**Background**

Fire and rescue services and lifeguard stations buy jointly, by public tender, about 500 units a year. When someone is in difficulty off a quay, a beach or thin ice, sending a swimmer risks a second casualty. The services need a folding, powered rescue board. An operator on shore drives it by radio to the casualty, who lies on it and is brought back and carried ashore.

**Goals**

- Carry one 75 kg casualty lying down, with face and chest clear of the water.
- Stay afloat and upright with that casualty when holed.
- Propulsion rated at 3 kW at the shafts; at least 2 m/s with the casualty aboard.
- Run for 40 minutes loaded.
- Radio range of 1.5 km, with automatic return if the signal is lost. A person aboard can also steer.
- Keep the lying surface at 40 °C.
- One person makes it ready from folded in 30 seconds, without tools.
- Handholds for at least six gloved hands. Bearers at the two ends carry 100 kg on it.

**Constraints**

- Folded, it fits a vehicle locker space of 1.2 x 0.9 x 0.5 m.
- Mass 28 kg, ready for use.
- Sea and fresh water, sand, weed and sun. Sealed to IP68, at a depth of 1 m.
- Adult fingers must not reach moving parts of the drive (ISO 13857).
- Charges from the services' present chargers: 44.4 V nominal, at most 50.4 V and 8 A.
- Price at most 8,000 euros each with batteries. The handset is tendered separately.

## Design

**What the water and the bearers ask**

Afloat, a 75 kg casualty and a board of about 32.5 kg need some 108 l of displacement. Ashore, the worst case is 100 kg at the fold, between the bow handle 908 mm ahead and the last side handles 432 mm behind. That bends the fold with 981 N x 0.908 x 0.432 / 1.340 = 287 N m, or about 300 with the board's own weight. I double it for a stumble: 600 N m.

**Getting 1.8 m into a 1.2 m locker**

An inflatable would pack smaller, but it has to be filled within the 30 seconds and gives bearers and thrusters nothing stiff to hang on. I choose two rigid halves that fold deck to deck.

A nearly flush hinge keeps the rails free of snags, but its pin lies 6 mm under the tops of its leaves. With one pin, the folded leaves would overlap by 12 mm. Two pins 18 mm apart, joined by a link, leave 6 mm between them. Leaves and links are investment-cast in 316 stainless steel, with reamed pin seats.

**Holding the seam shut at the keel**

A load on the deck opens the seam at the bottom, so two sprung bolts hold it there, 172 mm under the hinge pins. Each takes 600 / 0.1725 / 2 = 1.74 kN. The load acts 14 mm beyond the middle of the front bush, which bends the 11.9 mm bolt with 24.4 N m. Over 165 mm³ that is 148 MPa. The weakest section is the step to the 7.9 mm tail, where a third of that moment is left: 8 N m over 48 mm³ is 167 MPa, against the 205 MPa at which 316 yields.

A bevel lets the bolt latch by itself as the board opens. A finger slider in the deck withdraws it by 10 mm. The spring's 13 N becomes about 20 N at the finger, because the slider stands 112 mm above the bolt. Two bushes, 143 mm apart over their ends, keep that push from jamming it below a friction of 0.64.

**A skin with no screw holes to leak**

Glass laminate means hand work on 1,000 hull halves a year, and blow moulds of this size are too dear at that number. The price aim settles it: rotomoulded HDPE, with a 3.5 mm wall. The process asks for blended edges, 2° of draft on pockets, and bosses either far enough apart for powder to flow between them, or so close that it fills the gap.

Most screws in the hulls go into 57 inserts, heat-set in blind moulded pockets. Shrinkage moves those pockets, so thruster mounts, lock cases and keepers have slots. Hatch, grip controls and bay cover use 42 closed rivet nuts, whose holes are routed in one set-up with their openings. Poured foam, 26 l aft and 19.5 l forward, keeps a holed hull up.

**Thrust from a hull that floats shallow**

One central pump for 400 N would need a rotor of 72 x √2 = 102 mm, and a rudder or nozzle with its own sealed drive. Two pumps 594 mm apart steer by unequal thrust: one alone turns the board with 200 N x 0.297 m = 59 N m. That also saves the rudder and its drive.

A propeller filling the 124 mm tube would run half in air, since I expect the empty board to float with the water at 115 mm and the tube's axis lies at 123. So a 72 mm impeller sits 23 mm low, in a hooded duct that draws only through the bottom slots. Their 9,400 mm² keep the intake at 25 l/s / 9,400 mm² = 2.7 m/s.

Each impeller should pass 25 kg/s at 8 m/s, which gives 200 N. It asks 3 N m at 4,800 rpm, or 1.5 kW, and the motor gives 3 N m continuously and 6 at peak. A gearbox would allow a smaller motor but adds wear and oil, so the drive is direct. At peak torque the 3 mm drive pin sees 6 N m / 10 mm = 600 N at each side, or 85 MPa. Two 6001 bearings carry the shaft, and shoulders in the pod's caps take the thrust both ways.

The pod is turned aluminium, cooled by the intake water. Two lip seals close the shaft exit, and a solid-pin feedthrough keeps a leaking pod from flooding the hull. Tube, duct, cross and impellers are injection-moulded in PA6-GF30, which small moulds allow at 500 sets a year. Louvres across the outlet guard the blades and turn the jet 7° up, which holds the stern down. The nine of them leave 3,130 mm² open, through which 25 l/s pass at 8 m/s.

**Where 7.6 kg of battery goes**

Two bought 12-cell packs of 18 Ah suit the chargers. In the bow they would balance a casualty's weight better, but lift the pumps out on the empty run out. They lie under the rear deck, hung with the switchgear from a 3 mm aluminium cover, so that no deck load passes through the cells.

**Heat, commands and the wires over the fold**

Each deck half has a 24 V, 50 W mat under its foam pad. Each mat has its own isolated converter, so a torn mat cannot put battery voltage on the casualty. The control board, radio and satellite receivers hang under the bow hatch, away from the motor current. Thumb rockers in the forward grips let a rider steer. One retractile cord with twelve cores crosses the fold in a channel under the deck, between sealed sockets. The main switch drops the contactor, and with it both drives and both mats.

**Building it and getting back in**

Inserts, rivet nuts and foam go in first, then the wall fittings. Each motor is built, screwed to its mount and wired, and the mount goes on the transom. Tube and duct slide over it last. Hinges and keepers join the halves, and the hatch closes. Then the packs are connected and the bay is shut; pads and straps come last.

For service, the rear pad peels off its hook-and-loop tape and bares 24 screws; the cover then lifts out with everything on it. The control board comes out with the hatch, after 14 screws.

**Check against the brief**

- Casualty of 75 kg, face and chest clear: to be tested. I expect 9° of trim by the stern, with legs and hips in the water. The short, low stern is the weak spot. At full thrust the jets press it down by another 400 N x sin 7° = 49 N; if that wets the chest, the louvres must lie level. The casualty must lie with the head in the forward hollow; 75 kg kneeling aft of the fold would push the stern under. Between the thruster tubes there is no room for a stern that would bear this, so a yellow foam arrow on the rear pad, 200 mm long, sends people aboard ahead of the fold. Whether they heed it, and climbing on there, are to be tried in the water. If they don't, the stern must grow aft past the tubes; this stays open.
- Afloat when holed: to be tested. I expect 69 l to remain with both hulls flooded, and the deck under water. The other 39 l must come from the casualty's own body in the water; if the face then gets wet or the board rolls over, the bow needs foam too.
- 3 kW: met, 2 x 1.5 kW.
- 2 m/s loaded: to be tested. About 25 x (8 - 2) x 2 = 300 N is left at that speed; the drag is unknown. Going astern empty, the pumps draw some air and pull weakly.
- 40 minutes: to be tested. 36 Ah at a mean of 54 A gives 40 minutes with no reserve. At full power, 77 A, they last 28 minutes; if the mean proves higher, larger packs are needed.
- Radio, 1.5 km: the receiver is rated for it; range over water, automatic return and steering from aboard are to be tested.
- 40 °C, IP68 at 1 m, sand, weed and sun, and ready in 30 seconds: to be tested. Where water washes the bare rear pad, 40 °C is missed: 30 K colder, it takes some 3 kW/m², and the mat gives 50 W on 0.15 m². Question to the buyer: may that part stay cooler?
- Six handholds: met, nine. The two forward grips, with slots 33 mm wide, are tight in gloves; the other seven have 35 mm or more.
- Carrying 100 kg: the bolts hold by calculation; hulls and inserts are to be proof-loaded at 600 N m.
- Folded size: met, 1.04 x 0.79 x 0.45 m with the strap tails, plus the cord's loop at the fold: its coil is 48 mm across, and the 1.2 x 0.9 x 0.5 m locker leaves it 160.
- 28 kg: missed. Hulls with fittings 17.9, packs 7.6, thrusters 6.5 and cables 0.6 make about 32.5 kg. Leaving out one pack would save 3.8 kg, which is still too little, and halve the run. Question to the buyer: can the services accept 32.5 kg? The weight waits for the answer.
- Fingers: met at the outlet, to be tested at the intake. Outlet gaps of just under 8 mm would ask for 20 mm of depth; the blades lie 30 mm behind, but the turning end of the shaft only 14.5 mm. So the louvres stand closer, with gaps of 7.7 - 1.8 = 5.9 mm, for which 10 mm of depth is enough; that costs some thrust, to be measured. The intake slots are just under 6 mm wide and start about 10 mm from the blades, which is the limit; to be probed with a test finger. If it touches, the slots must start further forward.
- Chargers: to be tested. Voltage and current suit the packs, with a socket for 60 V and 10 A, but its blocking diode can leave them up to half a volt short of full; its plug is still to be matched to theirs.
- Price, at most 8,000 euros: not costed; quotes for all pieces are needed before release. Rotomoulded hulls, direct drive and steering without a rudder serve it.

design.py (build123d, millimetres) builds the pieces and their assembly, and ends with product, the parts list, where each made piece names the folder of its shop programs. Its other words: bodies: what moves as one, the first standing still; joins: how the copies of a body hold; joints: a tree, each at 0 in the pose drawn; stops: copies that meet at the end of a range; springs: their two ends; cables: drawn only; order: each copy with the way it comes from, and how far; show: about six seconds of the product at work; carries: the load of its use; yearly: how many are made in a year; spec: the ratings, loads, sizes and flows of such a product; drives: what moves each axis; tools: tool points with their payload; balances: it walks, flies, swims or balances. Part 1 of 4:

FILE: design.py
import math
from functools import cache

from build123d import *

# Folding remote-controlled water rescue stretcher. X runs forward from the fold, Y to port; it stands on Z = 0, on its bottom and the rear runners.

SIDES = (1, -1)  # port, starboard
UP = (Align.CENTER, Align.CENTER, Align.MIN)
DOWN = (Align.CENTER, Align.CENTER, Align.MAX)
CLEARANCE = {3: 3.4, 4: 4.5, 5: 5.5, 6: 6.6}  # ISO 273, medium
WASHER = {5: (5.3, 10, 1), 8: (8.4, 16, 1.6)}  # ISO 7089: bore, outside and thickness
SINK = 0.2  # countersunk heads lie so far under the face

# Both hulls
WALL, DRAFT = 3.5, 2  # the draft is that of pockets and slots, on whose cores the moulding shrinks
EDGE, LIP, UNDER_EDGE, SLOT_EDGE = 4, 2, 6, 8  # blends on moulded edges, round small pockets, and underneath
POOLED = {0: 2.3, LIP: 2.3, 2.2: 2.15, 3: 2.3, 3.5: 2.7, EDGE: 2.65, 4.5: 2.9, 5: 3.05, UNDER_EDGE: 3.4, SLOT_EDGE: 4.8}  # powder pools behind a tight blend: its radius inside
BEAM = 370  # half the width
BOTTOM, DECK, RAIL_TOP = 0, 153, 217
BILGE_R, SHOULDER_R, RIM_R, FOOT_R = 170, 28, 24, 8
WELL_FOOT, WELL_RIM = 233, 254  # half widths of the deck well at the fold
TONGUE_L, TONGUE_Y, TONGUE_R, SEAM = 47, 214, 12, 2  # the front deck reaches aft between the rear rails
# Pins of the mould form blind pockets, so that no screw passes the skin. The rotomoulder takes no inserts, so they are heat-set afterwards
INSERT = {4: (8, 11), 5: (8, 13), 6: (9, 15)}  # each pocket: across the flats of its mouth, and depth
INSERT_HEXAGON, INSERT_TIP, INSERT_FLOOR = 4, 2, 3  # length of the hexagon, flat of the pocket's domed end, and room for melt under the insert
BARB = (2, 0.5, 0.6)  # pitch, depth and land
BOSS_WALL, BOSS_FOOT = 3.75, (1.3, 1.5)  # the wall forms a boss over each pocket, which flares at its foot
HINGE_WEB, CASE_WEB = (26.5, 7.5, 9), (10.3, 13, 4.3, 15)  # powder bridges the gaps beside the front hull's closest bosses: place, radius and depth
SHRINK_SLOT = (9, 7)  # for M6, in pieces whose inserts lie so far apart that shrinkage moves them by up to 1.7
# Hatch, grip controls and bay cover take closed rivet nuts, whose holes are cut in one set-up with the opening between them, so that shrinkage does not move them
RIVET_HOLE, RIVET_HEAD, RIVET_FOLD, RIVET_L, RIVET_FLOOR = 6, 10, (8, 1), 13, 1.5  # hole, head, the collar that folds behind the wall, depth as set, closed end
PANEL_HOLE, VENT_HOLE, LEAD_HOLE, LEAD_L = 16.2, 12.2, 10, 6  # M16 x 1.5, M12 x 1.5, plugs of the heaters and grip controls
LEAD_RING, LEAD_RING_IN, LEAD_GROOVE = (7.5, 1.5), 2, (7.6, 2)  # O-ring on each of these plugs, its depth, and its groove's root and width
LEAD_IN, LEAD_IN_ANGLE = 1.2, 20  # a cone leads each grip control's O-ring into its hole, ISO 3601-2
STEM_L, PANEL_NUT_T = 8.5, 4  # fittings that pass a wall
REAR_DRAIN, FRONT_DRAIN, DRAIN_RECESS = (-195, 72), (570, 13), (36, 36, 14)  # y and z on the transom; x and z of a recess under the bow, and its size

# Side handles: a bar between two dished pockets, which leave a gloved hand 35 and more under bar and strap
HANDLE_L, BAR_W, BAR_Y, BAR_H = 108, 34, 300, 21
POCKET_R, HAND_SLOT_R, DISH_R, DISH_DEPTH = 14, 12, 16, 41  # the depth is from the bar's underside
HAND_SLOT_W = 46  # opens the bottom under each bar, so that a two-part mould draws
REAR_HANDLES = [(-432, 204, 48, (3, 2.2)), (-138, 210, 45, (3, 2.2))]  # x, top of the bar, slope of the dish, blends of its rim and of the slot's
FRONT_HANDLE = (256, 220, 14, (3.5, LIP))

# Rear hull
STERN, THRUSTER_Y, THRUSTER_Z = -554, 297, 123
REAR_ROWS = [  # evenly from the stern to the fold: bottom, top, radii of bilge, shoulder and rim, foot and rim of the well
    (50, 196, 72, 72, 71, 229, 259),
    (24, 203, 110, 56, 52, 230, 254),
    (10, 205, 134, 46, 41, 231, 252),
    (3.2, 207, 150, 38, 33, 231, 252),
    (0.7, 209, 160, 33, 28, 232, 253),
    (0.1, 214, 166, 29, 25, 233, 254),
    (BOTTOM, RAIL_TOP, BILGE_R, SHOULDER_R, RIM_R, WELL_FOOT, WELL_RIM)]
RUNNER, RUNNER_Y, RUNNER_H, RUNNER_ROOT, RUNNER_TIP, RUNNER_RAKE = (-510, -330), 128, 60, 54, 26, 55  # keep the tubes off the floor when it is folded: from x to x
REAR_PILLARS = [(x, s * 200) for x in (-410, -210) for s in SIDES]  # prop the deck beside the bay
# Finger scoops: from x to x, radii of the two ends, a point of the floor (y, z), its slope across and its rise along the rail
OUTER_SCOOP = (-480, -100, 40, 56, 311, 205, 45, 0.8)
INNER_SCOOP = (-492, -90, 40, 62, 290, 205, -37, 1)
FRONT_SCOOP = (150, 320, 60, 130, 320, 218, 43, 0)
SWITCH_X, SOCKET_X, FITTING_DROP = -305, -248, 18  # on the starboard inner scoop, so far down from the ridge
SWITCH_D, SWITCH_H, KNOB_H, SOCKET_FLANGE, SOCKET_CAP = 28, 9, 18, (36, 20, 6), (15, 18)
PATCH_X, PATCH_L, PATCH_DROP, TAPE_W, TAPE_T = -282, 168, 48, 48, 0.2
VENT_X, VENT_DROP = -276, 14  # high on the port outer scoop

# Front hull
NOSE, BOW_TOP = 990, 230
BOW_LINE = [(330, BEAM), (520, 361), (680, 327), (810, 267), (910, 184), (970, 90), (NOSE, 0)]
SHEER, SHEER_R = (170, 490), 5000  # the top rises between these
HOLLOW_X, HOLLOW_RIM = 302, 296  # centre and rim radius of the head hollow
BOW_SLOT_X, BOW_SLOT_L, BOW_SLOT_W = 908, 160, 40
GRIP_Z, GRIP_ANGLE = 193, 14.5
GRIP_RECESS = [(405, 420, 20), (495, 268, 150), (712, 212, 62), (775, 420, 20)]  # x, y, corner radius
GRIP_SLOT, GRIP_SLOT_L, GRIP_SLOT_W = (608, 276), 140, 33
GRIP_VENT_Z = 212  # in the inner wall of the port grip's recess
CONTROL_AT, CONTROL_POCKET, CONTROL_PITCH = (613, 317), (102, 23, 10), 78
CONTROL, ROCKER, BUTTON = (92, 20, 7), (60, 16, 5), (-12, 9)  # the round button: its place and size
LAMP_X, LAMP_Y, LAMP_HOLE = 729, 190, 20.2  # M20 x 1.5
LAMP_D, LAMP_H, LENS_D, LENS_H = 44, 6, 26, 4
FRONT_PILLARS = [(x, s * y) for x, y in ((200, 100), (390, 80)) for s in SIDES]  # tie the deck to the bottom
BUMPER_X, BUMPER_TOP, BUMPER_H, BUMPER_W = 951, 180, 24, 200
BUMPER_SCREWS, BUMPER_WEB, BUMPER_PROUD, BUMPER_END = [(972, 0), (968, 45), (968, -45)], 8, 2, 92
BUMPER_SLEEVE = (5.3, 7, 7)  # takes the screw's pull: bore, outside and length

# Channel under the tongue, in which a retractile cord crosses the fold between two sealed sockets
CHANNEL_END, CHANNEL_Y, CHANNEL_TOP, CORD_Z = 160, 29, 135, 100
CORD_SOCKET, CORD_HOLE, CORD_PITCH, CORD_PLUG = (40, 3, 22, 12), 22, 30, (26, 36)  # square flange, its thickness, barrel and its length; the plug's size
CORD_SCREWS = [(a * CORD_PITCH / 2, b * CORD_PITCH / 2) for a in SIDES for b in SIDES]
CORD_SCREW_HOLE = 5.5  # these and the hull's hole leave room for the scatter of the moulded pockets
CORD_D, COIL_R, COIL_PITCH, COIL_TURNS = 8, 20, 8.5, 8  # twelve cores of 0.34 mm2

# Foam is poured into each hull as it stands on its seam, and formers keep these ways open: from x to x, half the width, floor
REAR_WAYS = [(STERN, -88, 150, 50), (STERN, -88, 160, 130), (STERN, -494, BEAM + 5, 50), (-326, -230, 335, 85), (-88, 0, 32, 70)]  # bay, rivet nuts, speed controllers, fittings, harness
FOAM_END = 190
FRONT_WAYS = [(FOAM_END, NOSE, BEAM, BOTTOM), (CHANNEL_END, FOAM_END, 26, BOTTOM)]  # bow, harness

# Bow hatch, and the tray that hangs under it
HATCH_X, HATCH_L, HATCH_W, HATCH_R, HATCH_T, HATCH_EDGE = 721, 204, 282, 50, 8, 2
HATCH_SCREWS = [(a * x, b * y) for x, y in ((87, 57), (78, 114), (25, 129)) for a in SIDES for b in SIDES] + [(a * 87, 0) for a in SIDES]
HATCH_CBORE = (8, 4.5)
HATCH_OPENING = (148, 232, 36)
GASKET_T, GASKET_SET, SPACER_BORE, SPACER_D = 3, 2, 4.3, 8  # closed-cell EPDM sponge as cut, and as squeezed down to the spacers or nut heads in its holes
SHEET_T = 1.5
HANGERS = [(a * 60, b * 72) for a in SIDES for b in SIDES]
HANGER_L, HANGER_STUD, HANGER_SEAT, HANGER_TAP = 40, 6, 6.6, 8
TRAY = (140, 224, 32)
BOARD_L, BOARD_W, BOARD_T, BOARD_Y, STANDOFF_D, STANDOFF_L = 100, 124, 1.6, -28, 4.2, 8
PLUG_H = 7  # JST XH
BOARD_HOLES = [(a * 45, b * 57) for a in SIDES for b in SIDES]
BOARD_PLUGS = {"harness": (-42, 14), "thermistor": (-42, -26), "port grip": (-24, 54), "port lamp": (-4, 54), "satellite": (24, 54),
               "starboard grip": (-24, -54), "starboard lamp": (-4, -54), "siren": (14, -54), "radio": (42, 30)}
MODULE, MODULES, MODULE_PITCH = (32, 36, 12), {"satellite": (26, 74), "radio": (-26, 74)}, 44
MODULE_STUDS = [(x, y + s * MODULE_PITCH / 2) for x, y in MODULES.values() for s in SIDES]

# Equipment bay: its cover lies flush in the rear deck, under the pad, and the equipment hangs from it
BAY_X, BAY = -302, (384, 284, 16)
COVER_LAP, COVER_T, COVER_PLAY, COVER_SLOPE, COVER_HOLE = 24, 3, 2, 30, 5.5  # the wide holes let the hull grow and shrink under the cover
BAY_GASKET_T, BAY_GASKET_SET = 6, 4  # it is squeezed down to a spacer on each rivet nut's head
COVER = [(a * (BAY[0] / 2 + COVER_LAP), b * (BAY[1] / 2 + COVER_LAP), BAY[2]) for a, b in ((-1, -1), (1, -1), (1, 1), (-1, 1))]
COVER_SCREWS = ([(k * (BAY[0] + COVER_LAP) / 14, s * (BAY[1] + COVER_LAP) / 2) for k in range(-5, 6, 2) for s in SIDES]
                + [(s * (BAY[0] + COVER_LAP) / 2, k * (BAY[1] + COVER_LAP) / 10.5) for k in range(-5, 6, 2) for s in SIDES])
BAY_ROOF = DECK - COVER_T
COVER_SEAT = BAY_ROOF - BAY_GASKET_SET
PACK, PACKS = (190, 130, 84), [(-227, 68), (-227, -68)]
PACK_POLE_Y, PACK_POLE_Z = 40, 62
CLAMP_W, CLAMP_T, CLAMP_FOOT, CLAMP_LIP, CLAMP_R, CLAMP_AT, CLAMP_STUD = 26, 2, 18, 14, 2, 92, 104
LINER, LINER_SET, LINER_AT = (20, 266, 8), 6, 80  # a foam strip over each end of the packs, as cut and as clamped: the cover flexes freely between them
CLAMP_H = PACK[2] + LINER_SET
WELD_STUD, STUD_HOLE = (5.5, 1, 12), 6  # ISO 13918 PT M4: flange, its height and length; the hole in what it holds
EAR_T, POST_H = 3, 8  # mounting ears and terminals of the bought units
POST_BLOCK, FUSE_AT, BUS_AT, POST_PITCH, BLOCK_PITCH = (58, 26, 22), (-410, -57), (-410, 57), 30, 70
CONTACTOR, CONTACTOR_AT, CONTACTOR_PITCH = (44, 40, 46), (-468, 0), 56
STRIP, STRIP_AT, STRIP_PITCH = (80, 28, 14), (-392, 0), 92
CONVERTER, CONVERTERS = (58, 37, 14), [(-410, s * 108) for s in SIDES]  # feed the rear and the front mat
STUDS = ([(x + s * CLAMP_STUD, y) for x, y in PACKS for s in SIDES]
         + [(x + s * BLOCK_PITCH / 2, y) for x, y in (FUSE_AT, BUS_AT, *CONVERTERS) for s in SIDES] + [(STRIP_AT[0] + s * STRIP_PITCH / 2, 0) for s in SIDES]
         + [(CONTACTOR_AT[0], s * CONTACTOR_PITCH / 2) for s in SIDES])

# Deck pads: foam takes the wear, and a 24 V heating mat is bonded under it
PAD_T, PAD_Y = 3, 221
MAT_T, MAT_BACKING = 3, 2  # a sealed element on an insulating backing
# Hook-and-loop tape round the bay holds the rear pad, which peels off with its mat and bares the cover's screws
TAPE_WINDOW, REAR_MAT = (452, 352, 24), (446, 346, 21)
REAR_PAD = [(-546, -PAD_Y, 18), (-62, -PAD_Y, 18), (-62, PAD_Y, 18), (-546, PAD_Y, 18)]
# An arrow on the rear pad sends people aboard ahead of the fold, since the stern would not bear them
MARK_T, BOARDING_MARK = 1, [(-440, -30, 4), (-320, -30, 4), (-320, -80, 4), (-240, 0, 4), (-320, 80, 4), (-320, 30, 4), (-440, 30, 4)]
PAD_NOSE = HOLLOW_X + PAD_Y + 2
FRONT_PAD = [(-37, -146, 10), (17, -146, 12), (17, -PAD_Y, 14), (PAD_NOSE, -PAD_Y, PAD_Y - 1), (PAD_NOSE, PAD_Y, PAD_Y - 1), (17, PAD_Y, 14), (17, 146, 12), (-37, 146, 10)]
REAR_LEAD, FRONT_LEAD = (-472, 84), (495, 0)  # sockets of the mats, in the bay cover and within reach of the hatch
MAT_FLANGE, MAT_SOCKET_HOLE, MAT_SCREW_HOLE = 22, 23, 10

# Double-pin hinges
HINGE_Y, HINGE_L, HINGE_W, HINGE_TOP, LEAF_T = 314, 88, 33, 221.5, 12
HINGE_PAD = (3, 7)  # height and width of the raised border
HINGE_SCREWS = [(21.5, 8.5), (21.5, -8.5), (34, 0)]
LEAF_HOLE = 6  # leaves room for the scatter of the moulded pockets
PIN_X, PIN_Z, PIN_D, BUSH_D, BUSH_L = 9, HINGE_TOP - LEAF_T / 2, 6, 8, 10  # pins and bushes
LINK_W, LINK_T, LINK_PLAY, LINK_STOP, LEAF_GAP, KNUCKLE_R, LEAF_CHAMFER = 20.4, 11.6, 0.4, 0.2, 0.3, 5, 1.5

# Fold locks: a sprung bolt in each corner of the tongue shoots into a keeper in the rear rail
LOCK_X, LOCK_Y, LOCK_POCKET, LOCK_FLOOR = -15, 179.5, (38, 43.5, 12), 141
SLIDER, SLIDER_DISH, SLIDER_Z = (36, 32, 11, 11.5), (29, 25, 8, 3), 145
LOCK_SEAT, LOCK_H, LOCK_FLANGE, LOCK_TRAVEL = 56, 26, 5, 10
BOLT_Z, BOLT_BORE, TAIL_BORE, BOLT_PLAY, BOLT_BEVEL, BOLT_FLAT = 43, 12, 8, 0.1, 10, 4.5
BOLT_FROM, BOLT_SHOULDER, BOLT_TO = -111, -62, 43  # along the lock from its middle, when shut
# The bolt runs in two polymer bushes 143 apart and the finger pushes 112 above it: it would jam at a friction of 0.64, and opens with 20 N at 0.2
CASE_FROM, CASE_TO, CASE_W, LUG_W, BUSH_WALL = -110, 33, 50, 22, 1
BOLT_BUSH_L, TAIL_BUSH_L = 15, 10
CASE_LUGS = [(CASE_TO - BOLT_BUSH_L, CASE_TO), (CASE_FROM, CASE_FROM + TAIL_BUSH_L)]
CASE_SCREWS = [(a * x, y) for a in SIDES for x, y in ((14, -92), (14, -30), (16.5, 17.5))]  # at 600 N m on the fold, twice the carried load, no insert bears on its boss with over 8 MPa
SETTING_HOLE = 7  # ISO 273 coarse for M6: case and keeper are set to each other
# The post has the same two flats at each end: they key it in the bolt's seat and in the slider, and a screw draws each end tight. 50 N bend it with 60 MPa
POST_D, POST_TAP, POST_PLAY, POST_FLATS, POST_KEY = 10, 10, 0.4, 9, 3
BOLT_SEAT = POST_FLATS + 0.1
KEY_SLOT = (13, BOLT_SEAT, 2.5)  # in the slider's underside: length, width, corner radius
SPRING_D, SPRING_WIRE, SPRING_COILS, SPRING_FREE = 10.4, 0.9, 11, 50  # 7 N shut and 13 N open
SPRING_L = BOLT_SHOULDER - CASE_LUGS[1][1]
KEEPER_FACE, KEEPER_LUG, KEEPER_LEAD = 35.5, (28, 16), 1  # from the lock's middle
KEEPER_SLOT = (16, 12.4)  # upright, so that the two mouldings may differ by 2 in height
KEEPER = [(-60, -21, 3), (-36.5, -21, 3), (-36.5, KEEPER_FACE, 11), (KEEPER_LUG[0] / 2, KEEPER_FACE, 3), (KEEPER_LUG[0] / 2, 79, 3), (-33, 79, 8), (-60, 52, 8)]
KEEPER_SCREWS = [(-52, y) for y in (-12, 18, 48)] + [(-28, 70), (-3, 70)]  # centred on the bolt's pull, and three walls apart, so that powder flows round their inserts
CASE_SLOTS, KEEPER_SLOTS = CASE_SCREWS[::3], KEEPER_SCREWS[:2]  # the inboard screws, far from the others, lie in slots
KEEPER_RECESS = [(-83, 151, 8), (60, 151, 8), (60, 266, 8), (-52, 266, 16), (-83, 235, 16)]

# Thrusters: stations run forward from the outlet, angles round from the top
OUTLET = -820
TUBE_L, NECK_AT, NECK_R = STERN - OUTLET, 238, (69.3, 69.05)
NECK_END = TUBE_L - 0.5  # leaves room for the gate's mark
TUBE_OUT, TUBE_IN = (64.5, 70.8), (62, 66.5)  # radii at the outlet, and at the neck or the front end
SIDE_SLOTS, SLOT_PITCH, SLOT_REACH, TUBE_PLAY, BAND_ANGLE = (66, 188), 7.5, 8, 0.1, 138  # the reflective band ends beside the intake
# Way of each slide of the mould: its slots' angles from the bottom, the stations of each row, and their width
SLOT_BANKS = {90: ([k * SLOT_PITCH for k in range(-11, -7)], [SIDE_SLOTS], 4.6),
              180: ([math.degrees(math.asin(0.12 * k)) for k in range(-5, 6)], [(78, 158), (163, 232)], 5.8),
              270: ([k * SLOT_PITCH for k in range(8, 12)], [SIDE_SLOTS], 4.6)}
COLLAR_IN, COLLAR_EDGE, COLLAR_CROWN, COLLAR_CHAMFER, COLLAR_AT, COLLAR_SCREWS = 69.5, 72, 73.6, 0.4, 253, range(0, 360, 60)
NECK_HOLE = 6.4  # ISO 273 fine: the collar's screws hold the tube, and the duct in it, in line with the shaft
CROSS_SCREWS = [(0, 12), (90, 39), (270, 39)]  # angle, station
FIN_SCREWS = [(0, 132, 4), (0, 151, 4)] + [(a, s, 3) for a in (90, 270) for s in (120, 136, 148)]  # angle, station, thread
VANE_T, VANE_FROM, VANE_TO, VANE_SWEEP, LUG_D, LUG_L, CROSS_TAP, CROSS_SCREW_L = 2.4, 2, 16, 35, 8, 16, 11, 12
# Pump: it lies low in the tube, under a hood that is sealed to tube and mount, so it draws only through the bottom slots, past the motor
# At 4800 rpm and 3 N m it passes 25 l/s at 8 m/s, which gives 200 N: jet and intake take two thirds of the shaft's 1500 W. Each blade's root bears 15 MPa
PUMP_DROP, DUCT_WALL, DUCT_FILLET = 23, 2.4, 1.3
DUCT_ROUND = DUCT_FILLET + DUCT_WALL
DUCT_AT, BELL_AT, HOOD_AT, FIN_END, DUCT_END = 16.5, 70, 77, 160, 241.5
DUCT_BORE = [(36.8, DUCT_AT, 0), (37.3, BELL_AT, DUCT_ROUND), (50, HOOD_AT, DUCT_FILLET), (51.5, DUCT_END, 0)]  # radius, station, blend
DUCT_SKIN = [(38.8, DUCT_AT, 0), (39.3, BELL_AT - 1.5, DUCT_FILLET), (52.4, HOOD_AT - 1.5, DUCT_ROUND), (54.1, FIN_END, 0), (53.3, DUCT_END, 0)]  # it is drafted both ways from the fins' end
HOOD_LAND = 3.8  # cut back from the hood's two feet, so that they end in no feather edge
HOOD_SEAL = (50.2, 10, 5)  # sponge between hood and mount, squeezed to 3.5: inner radius, width and thickness
GUARD_L, GUARD_T, LOUVRES, LOUVRE_PITCH, LOUVRE_ANGLE = 12, 1.8, 9, 7.7, 7  # no gap is over 6, so ISO 13857 asks for 10 of depth; the shaft's end lies 14.5 in
FIN_AT, FIN_WEB, FIN_FOOT, FIN_FOOT_T, FIN_DRAFT, FIN_TAP = 113, 2, 8, 4.4, 0.6, 8
FLOAT_FROM, FLOAT_TO, FLOAT_FOOT, FLOAT_SLOT = 24, 237, 6.5, 14  # a float fills the tube over the duct, clear of the fins
# Motor pod
POD_D, POD_BORE, POD_MOUTH, MOUTH_L, MOUTH_LEAD, POD_PLAY = 77, 70, 71.5, 7, 2.8, 0.06  # the O-rings pass the screw holes freely in the wide mouths
TAIL_AT, POD_AT, POD_END, NOSE_END = 127, 159, 243, 248
CAP_SPIGOT, CAP_SCREW_IN, CAP_TAP, CAP_SCREWS, TAIL_ROOM, LIP_BORE = 16, 4.5, 6.5, range(45, 360, 90), 46, 19
O_RING, RING_IN, RING_GROOVE, RING_ROOT = (67, 2), 12.5, 2.8, 66.9
STACK_AT, STACK_L, STATOR_BORE, STATOR_RIM, STATOR_SLOTS, WINDING_H = 183, 36, 51, 2, 18, 5
ROTOR_D, ROTOR_BORE, ROTOR_POLES = 49.8, 40, 20
BEARING, INNER_RING, BEARINGS_AT = (12, 28, 8), 17.1, (145, 229)  # 6001
SHIM, END_FLOAT = (20, 28, 1), 0.1  # DIN 988; the caps' shoulders take the thrust both ways
SEAL, SEALS_AT = (11, 22, 7), (134.5, 141.5)  # their tracks are smaller than the bearing's seat
SHAFT_AT, SHAFT_END, SHAFT_COLLAR, HUB_AT, HUB_L, HUB_BORE, HUB_FLANGE, HUB_RECESS = 31, 238, 18, 179, 42, 15, 45, (33, 14)
PROP_AT, PROP_L, PROP_BORE, PROP_PLAY, DRIVE_PIN, DRIVE_PIN_L, PIN_SLOT = 45, 25, 10, 0.04, 3, 18, 4.5
PROP_D, PROP_PITCH, PROP_BLADES, PROP_HUB, PROP_MID, HUB_CORE, HUB_CORES = 72, 144, 5, 34, PROP_L / 2, (11.2, 5.6), 3
BLADE_ROWS = [(12, 10.5, 6.4), (20, 10.5, 5), (29, 10.5, 3.7), (38, 10.5, 2.7)]  # radius, half the depth, thickness along the axis
BLADE_LAND, PARTING_LEAN = 1.4, 5  # between two blades the parting line runs down the hub at this angle
# Mount: a plate on the transom that carries motor and tube, and cools the speed controller inside the hull
MOUNT_AT, MOUNT_END, MOUNT_EDGE, MOUNT_PLAY, MOUNT_PILOT_PLAY, TRANSOM_HOLE, MOUNT_POCKET = 245, TUBE_L - GASKET_SET, 0.5, 0.1, 0.05, 88, 9
MOUNT_SCREW_R, MOUNT_SCREWS, MOUNT_SPACER, MOUNT_GASKET_D, COLLAR_TAP = 57, [s * a for a in (26, 79, 132) for s in SIDES], (6.4, 10), 132, 14.5
MOTOR_SCREW_R, MOTOR_SCREWS, MOTOR_TAP, FACE_RING, FACE_GROOVE = 21, range(0, 360, 120), 11, (71, 2), 1.5
LEAD_R, LEAD_ANGLE, LEAD_BORE = 23, 85, 11
# A feedthrough with solid pins shuts the pod off from the hull; it lies in the nose cap, under the mount
FEED_SEAT, FEED_PLAY, FEED_RING, FEED_GROOVE = (14, 10), 0.1, (11.5, 1.5), (11.6, 2.1)  # bore and depth; its O-ring, and the groove's root and width
DRIVER, DRIVER_X, DRIVER_PITCH, DRIVER_TAP = (56, 38, 24), 8, 68, 6

# Straps
WEBBING_W, WEBBING_T = 50, 1.5
BUCKLE_W, BUCKLE_H, BUCKLE_SOCKET, BUCKLE_PLUG, BUCKLE_BAR, BUCKLE_SLOT = 57, 10, 51, 27, 5, 4.6
BUCKLE_WALL, BUCKLE_MOUTH, EYE_R, EYE_L = 1.8, 9, 4, 36
TACKS, TACK = (16, 22, 28), (2, 0.5)  # bar tacks across each stitched lap: their places, width and height
GLIDE, GLIDE_BAR, GLIDE_SLOT, GLIDE_RISE, GLIDE_SLOPE = (34, 58, 4), 6, 9, 6, 40  # tri-glide sliders
GLIDES = [("rear", 1), ("middle", 1), ("middle", -1)]  # the other loops are sewn
LOOP_PLAY, HANGING_TAIL = 2.5, (393, 186, 126)  # the front strap's tails hang over the rails: y, top and end
TAILS = {"rear": ((-401, -330, 204), (-5, -4, 6)), "middle": ((-92, -330, 214), (-2, 3, 3))}  # to starboard: middle and direction of the cut end
# Each strap: x of its loops and top of their bars; the buckle (x, y, z, heading, lean); the way (x, y, z, lean) to port and to starboard
STRAPS = {
    "rear": (-454, 204, (-571, -29, 179, -98, 66), [(-533, 114, 177, 37), (-512, 172, 191, 20), (-487, 225, 204, 9)], [(-553, -137, 180, 49), (-511, -187, 173, 24), (-469, -245, 179, -4)]),
    "middle": (-160, 210, (-189, -24, 167, -96, 3), [(-174, 119, 164, 5), (-169, 178, 167, 5), (-164, 235, 173, 2)], [(-192, -136, 168, 4), (-181, -185, 168, 5), (-166, -235, 173, 3)]),
    "front": (240, 220, (138, 9, 188, -100, 86), [(168, 147, 188, 84), (200, 200, 195, 58), (233, 254, 214, 18)], [(172, -125, 187, 88), (203, -190, 191, 62), (231, -250, 212, 20)])}


def outline(corners, grow=0):
    """A face through corners (u, v, radius), grown all round; a radius of 0 leaves the corner sharp."""
    points = [Vector(u, v) for u, v, _ in corners]
    hand = math.copysign(1, sum(a.cross(b).Z for a, b in zip(points, points[1:] + points[:1])))
    turns = []
    for k, (point, (_, _, radius)) in enumerate(zip(points, corners)):
        a, b = (point - points[k - 1]).normalized(), (points[(k + 1) % len(points)] - point).normalized()
        half = math.atan2(a.cross(b).Z, a.dot(b)) / 2
        point += Vector((a + b).Y, -(a + b).X).normalized() * hand * grow / math.cos(half)
        radius = max(radius + grow * hand * math.copysign(1, half), 0) if radius else 0
        lead = radius * abs(math.tan(half))
        turns.append((point - a * lead, point + (b - a).normalized() * radius * (1 / math.cos(half) - 1), point + b * lead))
    edges = []
    for k, (start, middle, end) in enumerate(turns):
        edges.append(Edge.make_line(turns[k - 1][2], start))
        if (end - start).length > 1e-6:
            edges.append(Edge.make_three_point_arc(start, middle, end))
    face = Face(Wire(edges))
    return face if hand > 0 else -face


def rectangle(x, y, length, width, radius):
    return [(x + a * length / 2, y + b * width / 2, radius) for a, b in ((-1, -1), (1, -1), (1, 1), (-1, 1))]


def between(x0, x1, y0, y1, radius):
    return rectangle((x0 + x1) / 2, (y0 + y1) / 2, x1 - x0, y1 - y0, radius)


def pair(solid):
    return [solid, solid.mirror(Plane.XZ)]


def across(x):
    return Plane.YZ.offset(x)


def level(z):
    return Plane.XY.offset(z)


def facing(point, way):
    """A place whose Z axis points that way."""
    return Location(Plane(point, z_dir=way))


def radial(angle, radius, z):
    """A place on a round piece, with its Z axis pointing outward."""
    return Rot(0, 0, angle) * Pos(radius, 0, z) * Rot(0, 90, 0)


def turned(profile):
    """A solid of revolution from (radius, z) points."""
    with BuildPart() as body:
        with BuildSketch(Plane.XZ):
            Polygon(*profile, align=None)
        revolve(axis=Axis.Z)
    return body.part


def sink_d(thread):
    """The countersink for an ISO 10642 head."""
    return 2.24 * thread + 2 * SINK


def countersunk(thread, depth, hole=None):
    r, top = (hole or CLEARANCE[thread]) / 2, sink_d(thread) / 2
    return turned([(0, 1), (top + 1, 1), (r, r - top), (r, -depth), (0, -depth)])


PITCH = {3: 0.5, 4: 0.7, 5: 0.8, 6: 1, 8: 1.25, 16: 1.5}


def tapped(thread, depth):
    """A blind tapped hole: the drill runs three pitches further, and leaves its point."""
    core, drilled = (thread - PITCH[thread]) / 2, depth + 3 * PITCH[thread]
    return turned([(0, 1), (thread / 2, 1), (thread / 2, -depth), (core, -depth), (core, -drilled), (0, -drilled - 0.6 * core)])


def drilled(diameter):
    """A hole through one wall of a hull."""
    return Solid.make_cylinder(diameter / 2, WALL + 4, level(-WALL - 2))


def lead_in_r(depth):
    """The radius of an O-ring's lead-in, so far under the face."""
    return LEAD_HOLE / 2 + (LEAD_IN - depth) * math.tan(math.radians(LEAD_IN_ANGLE))


def plug_hole():
    return turned([(0, 1), (lead_in_r(-1), 1), (LEAD_HOLE / 2, -LEAD_IN), (LEAD_HOLE / 2, -WALL - 2), (0, -WALL - 2)])


# Where the thrusters and the fittings in the hulls' walls sit

def scoop_plane(sizes):
    x0, x1, _, _, y, z, slope, rise = sizes
    return Plane(Location(((x0 + x1) / 2, y, z), (0, -rise, 0)) * Rot(-slope, 0, 0))


def on_scoop(sizes, x, down, side):
    """A place on the floor of a scoop, so far down from the ridge."""
    floor = scoop_plane(sizes)
    point = floor.from_local_coords((x - floor.origin.X, math.copysign(down, sizes[6])))
    axes = [point, floor.x_dir, floor.z_dir]
    return Location(Plane(*[Vector(v.X, side * v.Y, v.Z) for v in axes]))


def seats(places, z, way, x0=0):
    """Places on a level face that looks up (way 1) or down (-1)."""
    return [Location((x0 + x, y, z), (90 - 90 * way, 0, 0)) for x, y in places]


def on_grip(at, z, side=1):
    return Location((at[0], side * at[1], z), (0, 0, -side * GRIP_ANGLE))


def on_circle(radius, angle, z=0):
    return Rot(0, 0, angle) * Pos(radius, 0, z)


def on_drafted(foot, way, rise):
    """A place so far above the foot of a drafted wall, which looks that way in plan; it stands further back where rise is greater."""
    lean = math.radians(DRAFT) * math.copysign(1, rise)
    normal = Vector(way).normalized() * math.cos(lean) + Vector(0, 0, math.sin(lean))
    return Location(Plane(Vector(foot) + Vector(0, 0, rise) - Vector(way).normalized() * rise * math.tan(lean), Vector(0, 0, 1).cross(Vector(way)), normal))


THRUSTERS = [Location(Plane((OUTLET, s * THRUSTER_Y, THRUSTER_Z), x_dir=(0, 0, 1), z_dir=(1, 0, 0))) for s in SIDES]
PUMP = Pos(-PUMP_DROP, 0)
PUMPS = [thruster * PUMP for thruster in THRUSTERS]
TRANSOM = Location((0, 0, TUBE_L), (180, 0, 0))
MOUNT_HOLES = [tuple(on_circle(MOUNT_SCREW_R, a).position)[:2] for a in MOUNT_SCREWS]
CORD_ENDS = [Location(across(-TONGUE_L - SEAM)) * Pos(0, CORD_Z), on_drafted((CHANNEL_END, 0, CHANNEL_TOP), (-1, 0, 0), CORD_Z - CHANNEL_TOP)]  # rear, front
GRIP_WALL = [Vector(x, y, GRIP_Z) for x, y, _ in GRIP_RECESS[1:3]]
VENTS = [on_scoop(OUTER_SCOOP, VENT_X, VENT_DROP, 1), on_drafted((GRIP_WALL[0] + GRIP_WALL[1]) / 2, (GRIP_WALL[1] - GRIP_WALL[0]).rotate(Axis.Z, 90), GRIP_VENT_Z - GRIP_Z)]
SWITCH, SOCKET = (on_scoop(INNER_SCOOP, x, FITTING_DROP, -1) for x in (SWITCH_X, SOCKET_X))
DRAINS = [facing((STERN, *REAR_DRAIN), (-1, 0, 0)), *seats([(FRONT_DRAIN[0], 0)], FRONT_DRAIN[1], -1)]
MAT_SOCKETS = seats([REAR_LEAD, FRONT_LEAD], DECK, 1)
LAMPS = [Pos(LAMP_X, s * LAMP_Y, BOW_TOP) for s in SIDES]
CONTROLS = [on_grip(CONTROL_AT, GRIP_Z - CONTROL_POCKET[2], s) for s in SIDES]
CONTROL_SCREWS = [c * Pos(s * CONTROL_PITCH / 2, 0) for c in CONTROLS for s in SIDES]
REAR_HOLES = [(SWITCH, PANEL_HOLE), (SOCKET, PANEL_HOLE), (DRAINS[0], PANEL_HOLE), (VENTS[0], VENT_HOLE), (CORD_ENDS[0], CORD_HOLE)]
FRONT_HOLES = [(MAT_SOCKETS[1], PANEL_HOLE), (DRAINS[1], PANEL_HOLE), (VENTS[1], VENT_HOLE), (CORD_ENDS[1], CORD_HOLE),
               *((at, LAMP_HOLE) for at in LAMPS)]
LEAVES = [Location((0, s * HINGE_Y, HINGE_TOP), (0, 0, turn)) for turn in (180, 0) for s in SIDES]  # rear, then front
LOCKS = [Location((LOCK_X, s * LOCK_Y), (0, 0, 90 - 90 * s)) for s in SIDES]
# Both halves cool butted on one fixture, pinned to it by the pockets for the inserts of hinges and locks, so the mouldings' scatter stays out of the fold
HINGE_SEATS = [leaf * Pos(x, y, -LEAF_T) for leaf in LEAVES for x, y in HINGE_SCREWS]
CASE_SEATS = [lock * at for lock in LOCKS for at in seats(CASE_SCREWS, LOCK_SEAT, -1)]
KEEPER_SEATS = seats([(x, s * (LOCK_Y + y)) for s in SIDES for x, y in KEEPER_SCREWS], LOCK_SEAT, -1, LOCK_X)
MOUNT_SEATS = [thruster * TRANSOM * Pos(at) for thruster in THRUSTERS for at in MOUNT_HOLES]
CORD_SEATS = [end * Pos(at) for end in CORD_ENDS for at in CORD_SCREWS]
COVER_SEATS, HATCH_SEATS = seats(COVER_SCREWS, COVER_SEAT, 1, BAY_X), seats(HATCH_SCREWS, BOW_TOP, 1, HATCH_X)
BUMPER_SEATS, FRONT_RIVETS = seats(BUMPER_SCREWS, BUMPER_TOP, -1), HATCH_SEATS + CONTROL_SCREWS
REAR_INSERTS = {4: CORD_SEATS[:4], 5: HINGE_SEATS[:6], 6: KEEPER_SEATS + MOUNT_SEATS}
FRONT_INSERTS = {4: CORD_SEATS[4:], 5: HINGE_SEATS[6:] + BUMPER_SEATS, 6: CASE_SEATS}


# The hulls are rotomoulded. Each is drawn to port and mirrored. Each feature takes an inset: 0 gives the skin, WALL the room inside it.

def parted(half):
    """The faces of a port half that lie in the middle plane, and the others."""
    middle = half.faces().filter_by(Plane.XZ).group_by(Axis.Y)[0]
    return middle, [face for face in half.faces() if face not in middle]


def shelled(skin, room):
    (full, outside), (hollow, inside) = parted(skin), parted(room)
    return Solid(Shell([*outside, *inside, *(Compound(full) - hollow).faces()]))


def whole(half):
    return Solid(Shell([face for side in pair(Shell(parted(half)[1])) for face in side.faces()]))


def scoop(sizes, inset):
    """A long finger scoop along the port rail, with a round run-out at each end."""
    x0, x1, r0, r1 = sizes[:4]
    half, floor = (x1 - x0) / 2, scoop_plane(sizes)
    with BuildPart() as cutter:
        with BuildSketch(Plane(floor.origin, floor.x_dir, -floor.y_dir)):
            add(outline([(-half - r0, 0, r0), (half + r1, 0, r1), (half + r1, 160, 0), (-half - r0, 160, 0)], inset))
        extrude(amount=110, both=True)
        split(bisect_by=level((DECK + 4 if sizes[6] < 0 else THRUSTER_Z + 2) - inset))
    return cutter.part


def handle_pockets(handle, inset):
    """The pockets on either side of a port handle bar."""
    x, top, slope, _ = handle
    high, lean = top + 20, math.radians(slope)
    low = top - BAR_H - DISH_DEPTH - DISH_R * (math.tan(lean) + 1 / math.cos(lean) - 1)
    corners = [(0, low, DISH_R), ((high - low) / math.tan(lean), high, 0), (0, high, 0)]
    with BuildPart() as cutter:
        with BuildSketch(across(x)):
            add([outline([(BAR_Y + s * (BAR_W / 2 + y), z, r) for y, z, r in corners], inset) for s in SIDES])
        extrude(amount=HANDLE_L / 2 + inset, both=True)
        fillet(cutter.edges().filter_by(lambda edge: abs(edge.center().X - x) > 1 and edge.center().Z < high - 1), POCKET_R + inset)
    return cutter.part


def drafted(plan, z, way, depth, angle=DRAFT):
    """A core that widens from its outline at z, upward (way 1) or downward (-1)."""
    with BuildPart() as core:
        with BuildSketch(level(z)):
            add(plan)
        extrude(amount=way * depth)
        draft(core.faces().filter_by(lambda face: abs(face.normal_at().Z) < 0.5), level(z), -way * angle)
    return core.part


def recess(plan, floor, way, inset, radius, angle=DRAFT, depth=220):
    """A drafted pocket with the outline plan at its blended floor, open upward (way 1) or downward (-1)."""
    with BuildPart() as cutter:
        add(drafted(outline(plan, inset * math.tan(math.radians(45 - angle / 2))), floor - way * inset, way, depth, angle))
        fillet(cutter.edges().group_by(Axis.Z)[0 if way > 0 else -1], radius + inset)
    return cutter.part


def hand_slot(x):
    return rectangle(x, BAR_Y, HANDLE_L - 4, HAND_SLOT_W, HAND_SLOT_R)


def through_slot(place, length, width, inset):
    """It has its size at the top, and widens toward the lower half of the mould, which cores it."""
    with BuildSketch() as plan:
        SlotOverall(length + 2 * inset, width + 2 * inset)
    return drafted(plan.sketch, 1, -1, 250).moved(place)


@cache
def insert_pocket(thread):
    """The hexagon keeps the insert from turning."""
    flats, length = INSERT[thread]
    with BuildPart() as pocket:
        Cylinder(flats / 2 - 0.1, length, align=DOWN)
        fillet(pocket.edges().group_by(Axis.Z)[0], (flats - INSERT_TIP) / 2)
        with BuildSketch():
            RegularPolygon(flats / 2, 6, major_radius=False)
        extrude(amount=-INSERT_HEXAGON)
    return pocket.part


@cache
def insert_boss(thread):
    flats, length = INSERT[thread]
    r, (flare, rise) = flats / 2 + BOSS_WALL, BOSS_FOOT
    with BuildPart() as boss:
        add(turned([(0, 0.5 - WALL), (r + flare, 0.5 - WALL), (r, -WALL - rise), (r, -BOSS_WALL - length), (0, -BOSS_WALL - length)]))
        fillet(boss.edges().group_by(Axis.Z)[0], r - INSERT_TIP / 2)
    return boss.part


def at_inserts(shape, inserts):
    return [shape(thread).moved(at) for thread, places in inserts.items() for at in places if at.position.Y > -1]


def runner(inset):
    x0, x1 = RUNNER
    with BuildPart() as fin:
        for z in (inset, RUNNER_H):
            up = z / RUNNER_H
            with BuildSketch(level(z)):
                with Locations(((x0 + x1) / 2, RUNNER_Y)):
                    SlotOverall(x1 - x0 - 2 * RUNNER_RAKE * (1 - up) - 2.7 * inset, RUNNER_TIP + (RUNNER_ROOT - RUNNER_TIP) * up - 2.05 * inset)
        loft(ruled=True)
        fillet(fin.edges().group_by(Axis.Z)[0], 8 - inset)
    return fin.part


def pillars(places, inset):
    return [Solid.make_cone(19 + inset, 9 + inset, DECK - BOTTOM + 20, Plane((x, y, BOTTOM - 10))) for x, y in places if y > 0]


def hinge_pad():
    high, border = HINGE_PAD
    with BuildPart() as pad:
        with BuildSketch(level(RAIL_TOP + high)):
            with Locations((0, HINGE_Y)):
                SlotOverall(HINGE_L + border, HINGE_W + border)
        extrude(amount=-6, taper=-55)
        extrude(pad.faces().sort_by(Axis.Z)[0], amount=12, taper=50)
    return pad.part


def hinge_pocket(inset):
    return recess(rectangle(0, HINGE_Y, HINGE_L + 2, HINGE_W + 2, HINGE_W / 2 + 0.5), HINGE_TOP - LEAF_T, 1, inset, 3)


def seam_line(gap):
    """The seam in plan, from the port side to the starboard side."""
    half = [(0, 450, 0), (0, TONGUE_Y + gap, 7), (-TONGUE_L - gap, TONGUE_Y + gap, TONGUE_R + gap)]
    return half + [(x, -y, r) for x, y, r in reversed(half)]


def blend(edges, radius, inset):
    """Rounds outside edges of the skin, or the corners of the room behind them."""
    if inset:
        fillet(edges, POOLED.get(radius, radius - inset))
    elif radius:
        fillet(edges, radius)


def cut(hull, cutters, radius, inset, under=None, span=(STERN, NOSE)):
    """Cuts the hull and rounds the new edges within a span of X; a slot's edges underneath take a radius of their own."""
    add(cutters, mode=Mode.SUBTRACT)
    edges = hull.edges(Select.NEW).filter_by(lambda edge: span[0] < edge.center().X < span[1] and edge.center().Y > 0.01)
    low = edges.filter_by(lambda edge: under and edge.center().Z < THRUSTER_Z)
    blend([edge for edge in edges if edge not in low], radius, inset)
    if low:
        blend(low, under, inset)


def cut_handle(hull, handle, inset):
    x, top, _, (rim, lip) = handle
    cut(hull, handle_pockets(handle, inset), rim, inset)
    cut(hull, recess(hand_slot(x), top - BAR_H, -1, inset, 3), lip, inset, SLOT_EDGE)


def cut_seam(hull, corners, inset):
    """Ends the hull at the seam, with the pockets of its hinges; the low pads round them mould solid."""
    if not inset:
        add(hinge_pad())
    cut(hull, Solid.extrude(outline(corners, inset).moved(Pos(0, 0, BOTTOM - 20)), (0, 0, 300)), EDGE, inset)
    cut(hull, hinge_pocket(inset), 0, inset)


@cache
def rear_body(inset):
    with BuildPart() as hull:
        for k, (bottom, top, bilge, shoulder, rim_r, foot, rim) in enumerate(REAR_ROWS):
            half = [(BEAM, bottom, bilge), (BEAM, top, shoulder), (rim, top, rim_r), (foot, DECK, FOOT_R)]
            with BuildSketch(across(STERN * (1 - k / (len(REAR_ROWS) - 1)))):
                add(outline(half + [(-y, z, r) for y, z, r in reversed(half)], -inset))
        loft()
        if inset:
            split(bisect_by=across(STERN + inset))
        blend(hull.faces().sort_by(Axis.X)[0].edges(), EDGE, inset)
        split(bisect_by=Plane.ZX)
        add(runner(inset))
        fillet(hull.edges(Select.NEW), EDGE + inset)
        for sizes in (OUTER_SCOOP, INNER_SCOOP):
            cut(hull, scoop(sizes, inset), EDGE, inset)
        for handle in REAR_HANDLES:
            cut_handle(hull, handle, inset)
        cut(hull, recess(KEEPER_RECESS, LOCK_SEAT, -1, inset, 6), UNDER_EDGE, inset, span=(STERN, -1))
        cut_seam(hull, seam_line(SEAM)[::-1] + [(200, 450, 0), (200, -450, 0)], inset)
        cut(hull, pillars(REAR_PILLARS, inset), UNDER_EDGE, inset)
        cut(hull, recess(rectangle(BAY_X, 0, *(size + 2 * (COVER_LAP + COVER_PLAY) for size in BAY[:2]), BAY[2] + COVER_PLAY), COVER_SEAT, 1, inset, 3, COVER_SLOPE, 20), EDGE, inset)
    return hull.part


def bow_outline(inset):
    """The front hull in plan, run on aft of the fold."""
    ends = [Vector(1, 0), Vector(-1, 0)]
    bow = Edge.make_spline([Vector(p) for p in BOW_LINE + [(x, -y) for x, y in BOW_LINE[-2::-1]]], ends)
    x, y = BOW_LINE[0][0], BEAM - inset
    with BuildSketch() as plan:
        with BuildLine():
            add(Edge.make_spline([bow @ (k / 24) + (bow % (k / 24)).rotate(Axis.Z, -90) * inset for k in range(25)], ends))
            Polyline((x, y), (-100, y), (-100, -y), (x, -y))
        make_face()
    return plan.sketch


def well(inset):
    """The front deck well: a round head hollow, whose walls steepen toward the fold."""
    with BuildPart() as cutter:
        for z in (DECK - inset, BOW_TOP + 15):
            radius = WELL_FOOT + (HOLLOW_RIM - WELL_FOOT) * (z - DECK) / (BOW_TOP - DECK) + 1.28 * inset
            at_fold = WELL_FOOT + (WELL_RIM - WELL_FOOT) * (z - DECK) / (RAIL_TOP - DECK) + 1.05 * inset
            lean = math.atan2(-at_fold, HOLLOW_X) + math.asin(radius / math.hypot(HOLLOW_X, at_fold))
            x, y, aft = HOLLOW_X - radius * math.sin(lean), radius * math.cos(lean), at_fold - 110 * math.tan(lean)
            with BuildSketch(level(z)):
                with BuildLine():
                    Polyline((x, y), (-110, aft), (-110, -aft), (x, -y))
                    ThreePointArc((x, y), (HOLLOW_X + radius, 0), (x, -y))
                make_face()
        loft(ruled=True)
        fillet(cutter.edges().group_by(Axis.Z)[0].filter_by(lambda edge: edge.center().X > -100), FOOT_R + inset)
    return cutter.part

@cache
def front_body(inset):
    def on_rim(edge):
        return edge.center().X > -99 and abs((edge % 0.5).Z) < 0.5 and (abs(edge.center().Y) > 1 or edge.center().X > NOSE - 10)

    with BuildPart() as hull:
        with BuildSketch(level(BOTTOM - 20)):
            add(bow_outline(inset))
        extrude(amount=300)
        with BuildSketch(Plane.XZ):  # bottom and sheer
            add(outline([(-200, BOTTOM, 0), (NOSE + 80, BOTTOM, 0), (NOSE + 80, BOW_TOP, 0), (SHEER[1], BOW_TOP, SHEER_R), (SHEER[0], RAIL_TOP, SHEER_R), (-200, RAIL_TOP, 0)], -inset))
        extrude(amount=BEAM + 10, both=True, mode=Mode.INTERSECT)
        fillet([edge for edge in hull.edges().filter_by(on_rim) if edge.center().Z < DECK], BILGE_R - inset)
        fillet([edge for face in hull.faces() if face.normal_at().Z > 0.95 for edge in face.edges().filter_by(on_rim)], SHOULDER_R - inset)
        split(bisect_by=Plane.ZX)
        cut(hull, well(inset), RIM_R, inset, span=(-99, NOSE))
        cut(hull, scoop(FRONT_SCOOP, inset), EDGE, inset)
        cut_handle(hull, FRONT_HANDLE, inset)
        cut(hull, recess(GRIP_RECESS, GRIP_Z, 1, inset, 7), 4.5, inset)
        cut(hull, through_slot(on_grip(GRIP_SLOT, GRIP_Z), GRIP_SLOT_L, GRIP_SLOT_W, inset), EDGE, inset, SLOT_EDGE)
        cut(hull, through_slot(Location((BOW_SLOT_X, 0, BOW_TOP), (0, 0, 90)), BOW_SLOT_L, BOW_SLOT_W, inset), EDGE, inset, SLOT_EDGE)
        cut(hull, recess(between(-150, LOCK_X + CASE_W / 2 + 6, -TONGUE_Y - 24, TONGUE_Y + 24, 10), LOCK_SEAT, -1, inset, 6), UNDER_EDGE, inset, span=(-99, NOSE))  # holds the locks, and clears the floor in folding
        cut(hull, recess(between(-150, CHANNEL_END, -CHANNEL_Y, CHANNEL_Y, 6), CHANNEL_TOP, -1, inset, 6), 5, inset, span=(-99, NOSE))
        cut_seam(hull, seam_line(0) + [(-200, -450, 0), (-200, 450, 0)], inset)
        drain = recess(rectangle(FRONT_DRAIN[0], 0, *DRAIN_RECESS), FRONT_DRAIN[1], -1, inset, 4, COVER_SLOPE, 20)
        cut(hull, [*pillars(FRONT_PILLARS, inset), drain], UNDER_EDGE, inset)
        cut(hull, [recess(rectangle(LOCK_X, LOCK_Y, *LOCK_POCKET), LOCK_FLOOR, 1, inset, 4),
                   recess(rectangle(0, 0, *CONTROL_POCKET[:2], 8), 0, 1, inset, 4).moved(CONTROLS[0])], LIP, inset)
        cut(hull, through_slot(Location((LOCK_X, LOCK_Y, LOCK_FLOOR), (0, 0, 90)), POST_D + 4 + LOCK_TRAVEL, POST_D + 4, inset), 0, inset)
        cut(hull, recess(between(BUMPER_X, NOSE + 50, -BUMPER_W, BUMPER_W, 10), BUMPER_TOP, -1, inset, 5), EDGE, inset)
    return hull.part


@cache
def hull_room(body):
    with BuildPart() as room:
        add(body(WALL))
        add(at_inserts(insert_boss, REAR_INSERTS if body is rear_body else FRONT_INSERTS), mode=Mode.SUBTRACT)
        if body is front_body:
            with Locations(*[leaf * Pos(HINGE_WEB[0], 0, -LEAF_T) for leaf in LEAVES[2:]]):
                Cylinder(*HINGE_WEB[1:], align=DOWN, mode=Mode.SUBTRACT)
            with Locations(*[lock * Pos(s * CASE_WEB[0], CASE_WEB[1], LOCK_SEAT) for lock in LOCKS for s in SIDES]):
                Cylinder(*CASE_WEB[2:], align=UP, mode=Mode.SUBTRACT)
    return room.part


def opened_hull(body, inserts, x, z, opening):
    """The moulding, with the opening that is routed in its top."""
    with BuildPart() as skin:
        add(body(0))
        add(at_inserts(insert_pocket, inserts), mode=Mode.SUBTRACT)
    with BuildPart() as half:
        add(shelled(skin.part, hull_room(body)))
        with BuildSketch(level(z + 1)):
            add(outline(rectangle(x, 0, *opening)))
        extrude(amount=-WALL - 3, mode=Mode.SUBTRACT)
    return whole(half.part)


def make_rear_hull():
    holes = REAR_HOLES + [(thruster * TRANSOM, TRANSOM_HOLE) for thruster in THRUSTERS] + [(at, RIVET_HOLE) for at in COVER_SEATS]
    with BuildPart() as hull:
        add(opened_hull(rear_body, REAR_INSERTS, BAY_X, COVER_SEAT, BAY))
        add([drilled(d).moved(at) for at, d in holes], mode=Mode.SUBTRACT)
    return hull.part


def make_front_hull():
    holes = FRONT_HOLES + [(at, RIVET_HOLE) for at in FRONT_RIVETS]
    with BuildPart() as hull:
        add(opened_hull(front_body, FRONT_INSERTS, HATCH_X, BOW_TOP, HATCH_OPENING))
        add([drilled(d).moved(at) for at, d in holes] + [plug_hole().moved(at) for at in CONTROLS], mode=Mode.SUBTRACT)
    return hull.part


def make_foam(body, ways):
    """Rigid, closed-cell and poured in place: a holed hull still floats."""
    with BuildPart() as foam:
        add(hull_room(body))
        for x0, x1, half, floor in ways:
            with BuildSketch(level(floor)):
                add(outline(between(x0, x1, -half, half, 0)))
        extrude(amount=BOW_TOP, mode=Mode.SUBTRACT)
    return whole(max(foam.solids(), key=lambda solid: len(solid.faces())))


# Covers, pads and fittings of the hulls

def plate(corners, thickness, holes=(), hole=0, window=None):
    """A flat cut from sheet."""
    with BuildPart() as flat:
        with BuildSketch():
            add(outline(corners))
            if window:
                add(outline(window), mode=Mode.SUBTRACT)
            if holes:
                with Locations(*holes):
                    Circle(hole / 2, mode=Mode.SUBTRACT)
        extrude(amount=thickness)
    return flat.part


def make_hatch():
    with BuildPart() as hatch:
        add(plate(rectangle(0, 0, HATCH_L, HATCH_W, HATCH_R), HATCH_T))
        fillet(hatch.edges().group_by(Axis.Z)[-1], HATCH_EDGE)
        with Locations(*[(x, y, HATCH_T) for x, y in HATCH_SCREWS]):
            CounterBoreHole(CLEARANCE[4] / 2, HATCH_CBORE[0] / 2, HATCH_CBORE[1])
        with Locations(*HANGERS):  # seats of the tray's inserts
            Cylinder(2.5, HANGER_SEAT, align=UP, mode=Mode.SUBTRACT)
    return hatch.part


def make_hatch_gasket():
    return plate(rectangle(0, 0, HATCH_L - 2, HATCH_W - 2, HATCH_R - 1), GASKET_T, HATCH_SCREWS, RIVET_HEAD, rectangle(0, 0, *HATCH_OPENING))


def make_tray():
    with BuildPart() as tray:
        add(plate(rectangle(0, 0, *TRAY), SHEET_T, HANGERS, CLEARANCE[4]))
        with Locations(*[(x, BOARD_Y + y) for x, y in BOARD_HOLES]):
            Hole(STANDOFF_D / 2)
        with Locations(*MODULE_STUDS):
            Hole(2)
    return tray.part


def make_control_board():
    return plate(rectangle(0, 0, BOARD_L, BOARD_W, 3), BOARD_T, BOARD_HOLES, 3.2)


def make_bay_cover():
    """Its studs are welded on, so the one hole inside the gasket is that of the sealed socket."""
    with BuildPart() as cover:
        add(plate(COVER, COVER_T, COVER_SCREWS, COVER_HOLE))
        with Locations((REAR_LEAD[0] - BAY_X, REAR_LEAD[1])):
            Hole(PANEL_HOLE / 2)
    return cover.part


def make_bay_gasket():
    return plate(COVER, BAY_GASKET_T, COVER_SCREWS, RIVET_HEAD, rectangle(0, 0, *BAY))


def make_pack_clamp():
    """A Z-strip: the web lies in a groove of the pack's end at x = 0, the lip carries the pack."""
    t, high = CLAMP_T, CLAMP_H
    with BuildPart() as clamp:
        with BuildSketch(Plane.XZ):
            add(outline([(t + CLAMP_FOOT, 0, 0), (t + CLAMP_FOOT, t, 0), (t, t, CLAMP_R), (t, high + t, CLAMP_R + t),
                         (-CLAMP_LIP, high + t, 0), (-CLAMP_LIP, high, 0), (0, high, CLAMP_R), (0, 0, CLAMP_R + t)]))
        extrude(amount=CLAMP_W / 2, both=True)
        with Locations((CLAMP_STUD - CLAMP_AT, 0, t)):
            Hole(STUD_HOLE / 2)
    return clamp.part


def make_pack_liner():
    return plate(rectangle(0, 0, *LINER[:2], 6), LINER[2])


def make_rear_pad():
    return plate(REAR_PAD, PAD_T)


def make_front_pad():
    return plate(FRONT_PAD, PAD_T)


def make_pad_tape():
    # Its four lengths are drawn as one frame
    return plate(REAR_PAD, MAT_T / 2, window=rectangle(BAY_X, 0, *TAPE_WINDOW))


def lead_plug():
    """A potted plug, which an O-ring seals in its hole."""
    r, root, top, low = LEAD_HOLE / 2 - 0.1, LEAD_GROOVE[0] / 2, LEAD_GROOVE[1] / 2 - LEAD_RING_IN, -LEAD_GROOVE[1] / 2 - LEAD_RING_IN
    return turned([(0, 0), (r, 0), (r, top), (root, top), (root, low), (r, low), (r, 0.5 - LEAD_L), (r - 0.5, -LEAD_L), (0, -LEAD_L)])


def make_heating_mat(corners, lead, screws=()):
    """Its plug lies in a hole of the backing; further holes take the heads of the screws under it."""
    with BuildPart() as mat:
        add(plate(corners, MAT_T, screws, MAT_SCREW_HOLE))
        with Locations(lead):
            Cylinder(MAT_SOCKET_HOLE / 2, MAT_BACKING, align=UP, mode=Mode.SUBTRACT)
        add(lead_plug().moved(Pos(*lead, MAT_BACKING)))
    return mat.part


def make_rear_mat():
    return make_heating_mat(rectangle(BAY_X, 0, *REAR_MAT), REAR_LEAD, [(BAY_X + x, y) for x, y in COVER_SCREWS])


def make_bumper():
    with BuildPart() as bumper:
        with BuildSketch(level(BUMPER_TOP)):
            add(bow_outline(-BUMPER_PROUD))
            add(outline(between(BUMPER_X + 5, NOSE + 50, -BUMPER_END, BUMPER_END, 0)), mode=Mode.INTERSECT)
            fillet(vertices(), 3)
        extrude(amount=-BUMPER_H, taper=4)
        fillet(bumper.edges().group_by(Axis.Z)[0], 1)
        with Locations(*[(x, y, BUMPER_TOP - BUMPER_WEB) for x, y in BUMPER_SCREWS]):
            Cone(7, 6, BUMPER_H, align=DOWN, mode=Mode.SUBTRACT)
            Cone(BUMPER_SLEEVE[1] / 2 - 0.08, BUMPER_SLEEVE[1] / 2 - 0.22, BUMPER_WEB, align=UP, mode=Mode.SUBTRACT)  # grips its sleeve
    return bumper.part


def make_patch():
    return plate(rectangle(0, 0, PATCH_L, TAPE_W, 1), TAPE_T)


# Hinges: a leaf's top is at z = 0 and its knuckle looks at the fold

def cast_leaf():
    with BuildPart() as leaf:
        with BuildSketch():
            SlotOverall(HINGE_L, HINGE_W)
        extrude(amount=-LEAF_T)
        fillet(leaf.edges().group_by(Axis.Z)[-1], 0.8)
        chamfer(leaf.edges().group_by(Axis.Z)[0], LEAF_CHAMFER)
        with BuildSketch(Plane.XZ):
            add(outline([(LEAF_GAP / 2, 0, KNUCKLE_R), (HINGE_L, 0, 0), (HINGE_L, -LEAF_T, 0), (LEAF_GAP / 2, -LEAF_T, 0)]))
        extrude(amount=HINGE_W, both=True, mode=Mode.INTERSECT)
        with BuildSketch():  # the fork, whose end stops the link
            add(outline(rectangle(0, 0, 2 * (PIN_X + LINK_STOP) + LINK_T, LINK_W + LINK_PLAY, 0)))
        extrude(amount=-LEAF_T, mode=Mode.SUBTRACT)
        add([countersunk(5, LEAF_T, LEAF_HOLE).moved(Pos(x, y)) for x, y in HINGE_SCREWS], mode=Mode.SUBTRACT)
    return leaf.part


def make_hinge_leaf():
    with BuildPart() as leaf:
        add(cast_leaf())
        with Locations(facing((PIN_X, 0, -LEAF_T / 2), (0, 1, 0))):
            Hole(PIN_D / 2)
    return leaf.part


def cast_link():
    with BuildPart() as link:
        with BuildSketch(Plane.XZ):
            SlotCenterToCenter(2 * PIN_X, LINK_T)
        extrude(amount=LINK_W / 2, both=True)
        chamfer(link.edges().filter_by(lambda edge: abs(edge.center().Y) > 1), 0.4)
    return link.part


def make_hinge_link():
    with BuildPart() as link:
        add(cast_link())
        with Locations(*[facing((s * PIN_X, 0, 0), (0, 1, 0)) for s in SIDES]):
            Hole(BUSH_D / 2)
    return link.part


def sleeve(bore, outside, length, edge=0):
    with BuildPart() as ring:
        Cylinder(outside / 2, length, align=UP)
        if edge:
            chamfer(ring.edges().filter_by(GeomType.CIRCLE), edge)
        Hole(bore / 2)
    return ring.part


# Fold locks: Y points outboard, heights are those of the product

CASE_FLANGE = between(-CASE_W / 2, CASE_W / 2, CASE_FROM, CASE_TO, 6)
LUG_PLANS = [between(-LUG_W / 2, LUG_W / 2, *ends, 2) for ends in CASE_LUGS]
BUSH_SEATS = [(facing((0, CASE_TO, BOLT_Z), (0, 1, 0)), BOLT_BORE + 2 * BUSH_WALL, BOLT_BUSH_L), (facing((0, CASE_FROM, BOLT_Z), (0, -1, 0)), TAIL_BORE + 2 * BUSH_WALL, TAIL_BUSH_L)]


def lock_slots(places):
    with BuildSketch(level(LOCK_SEAT)) as slots:
        with Locations(*places):
            SlotOverall(*SHRINK_SLOT, rotation=90)
    return slots.sketch
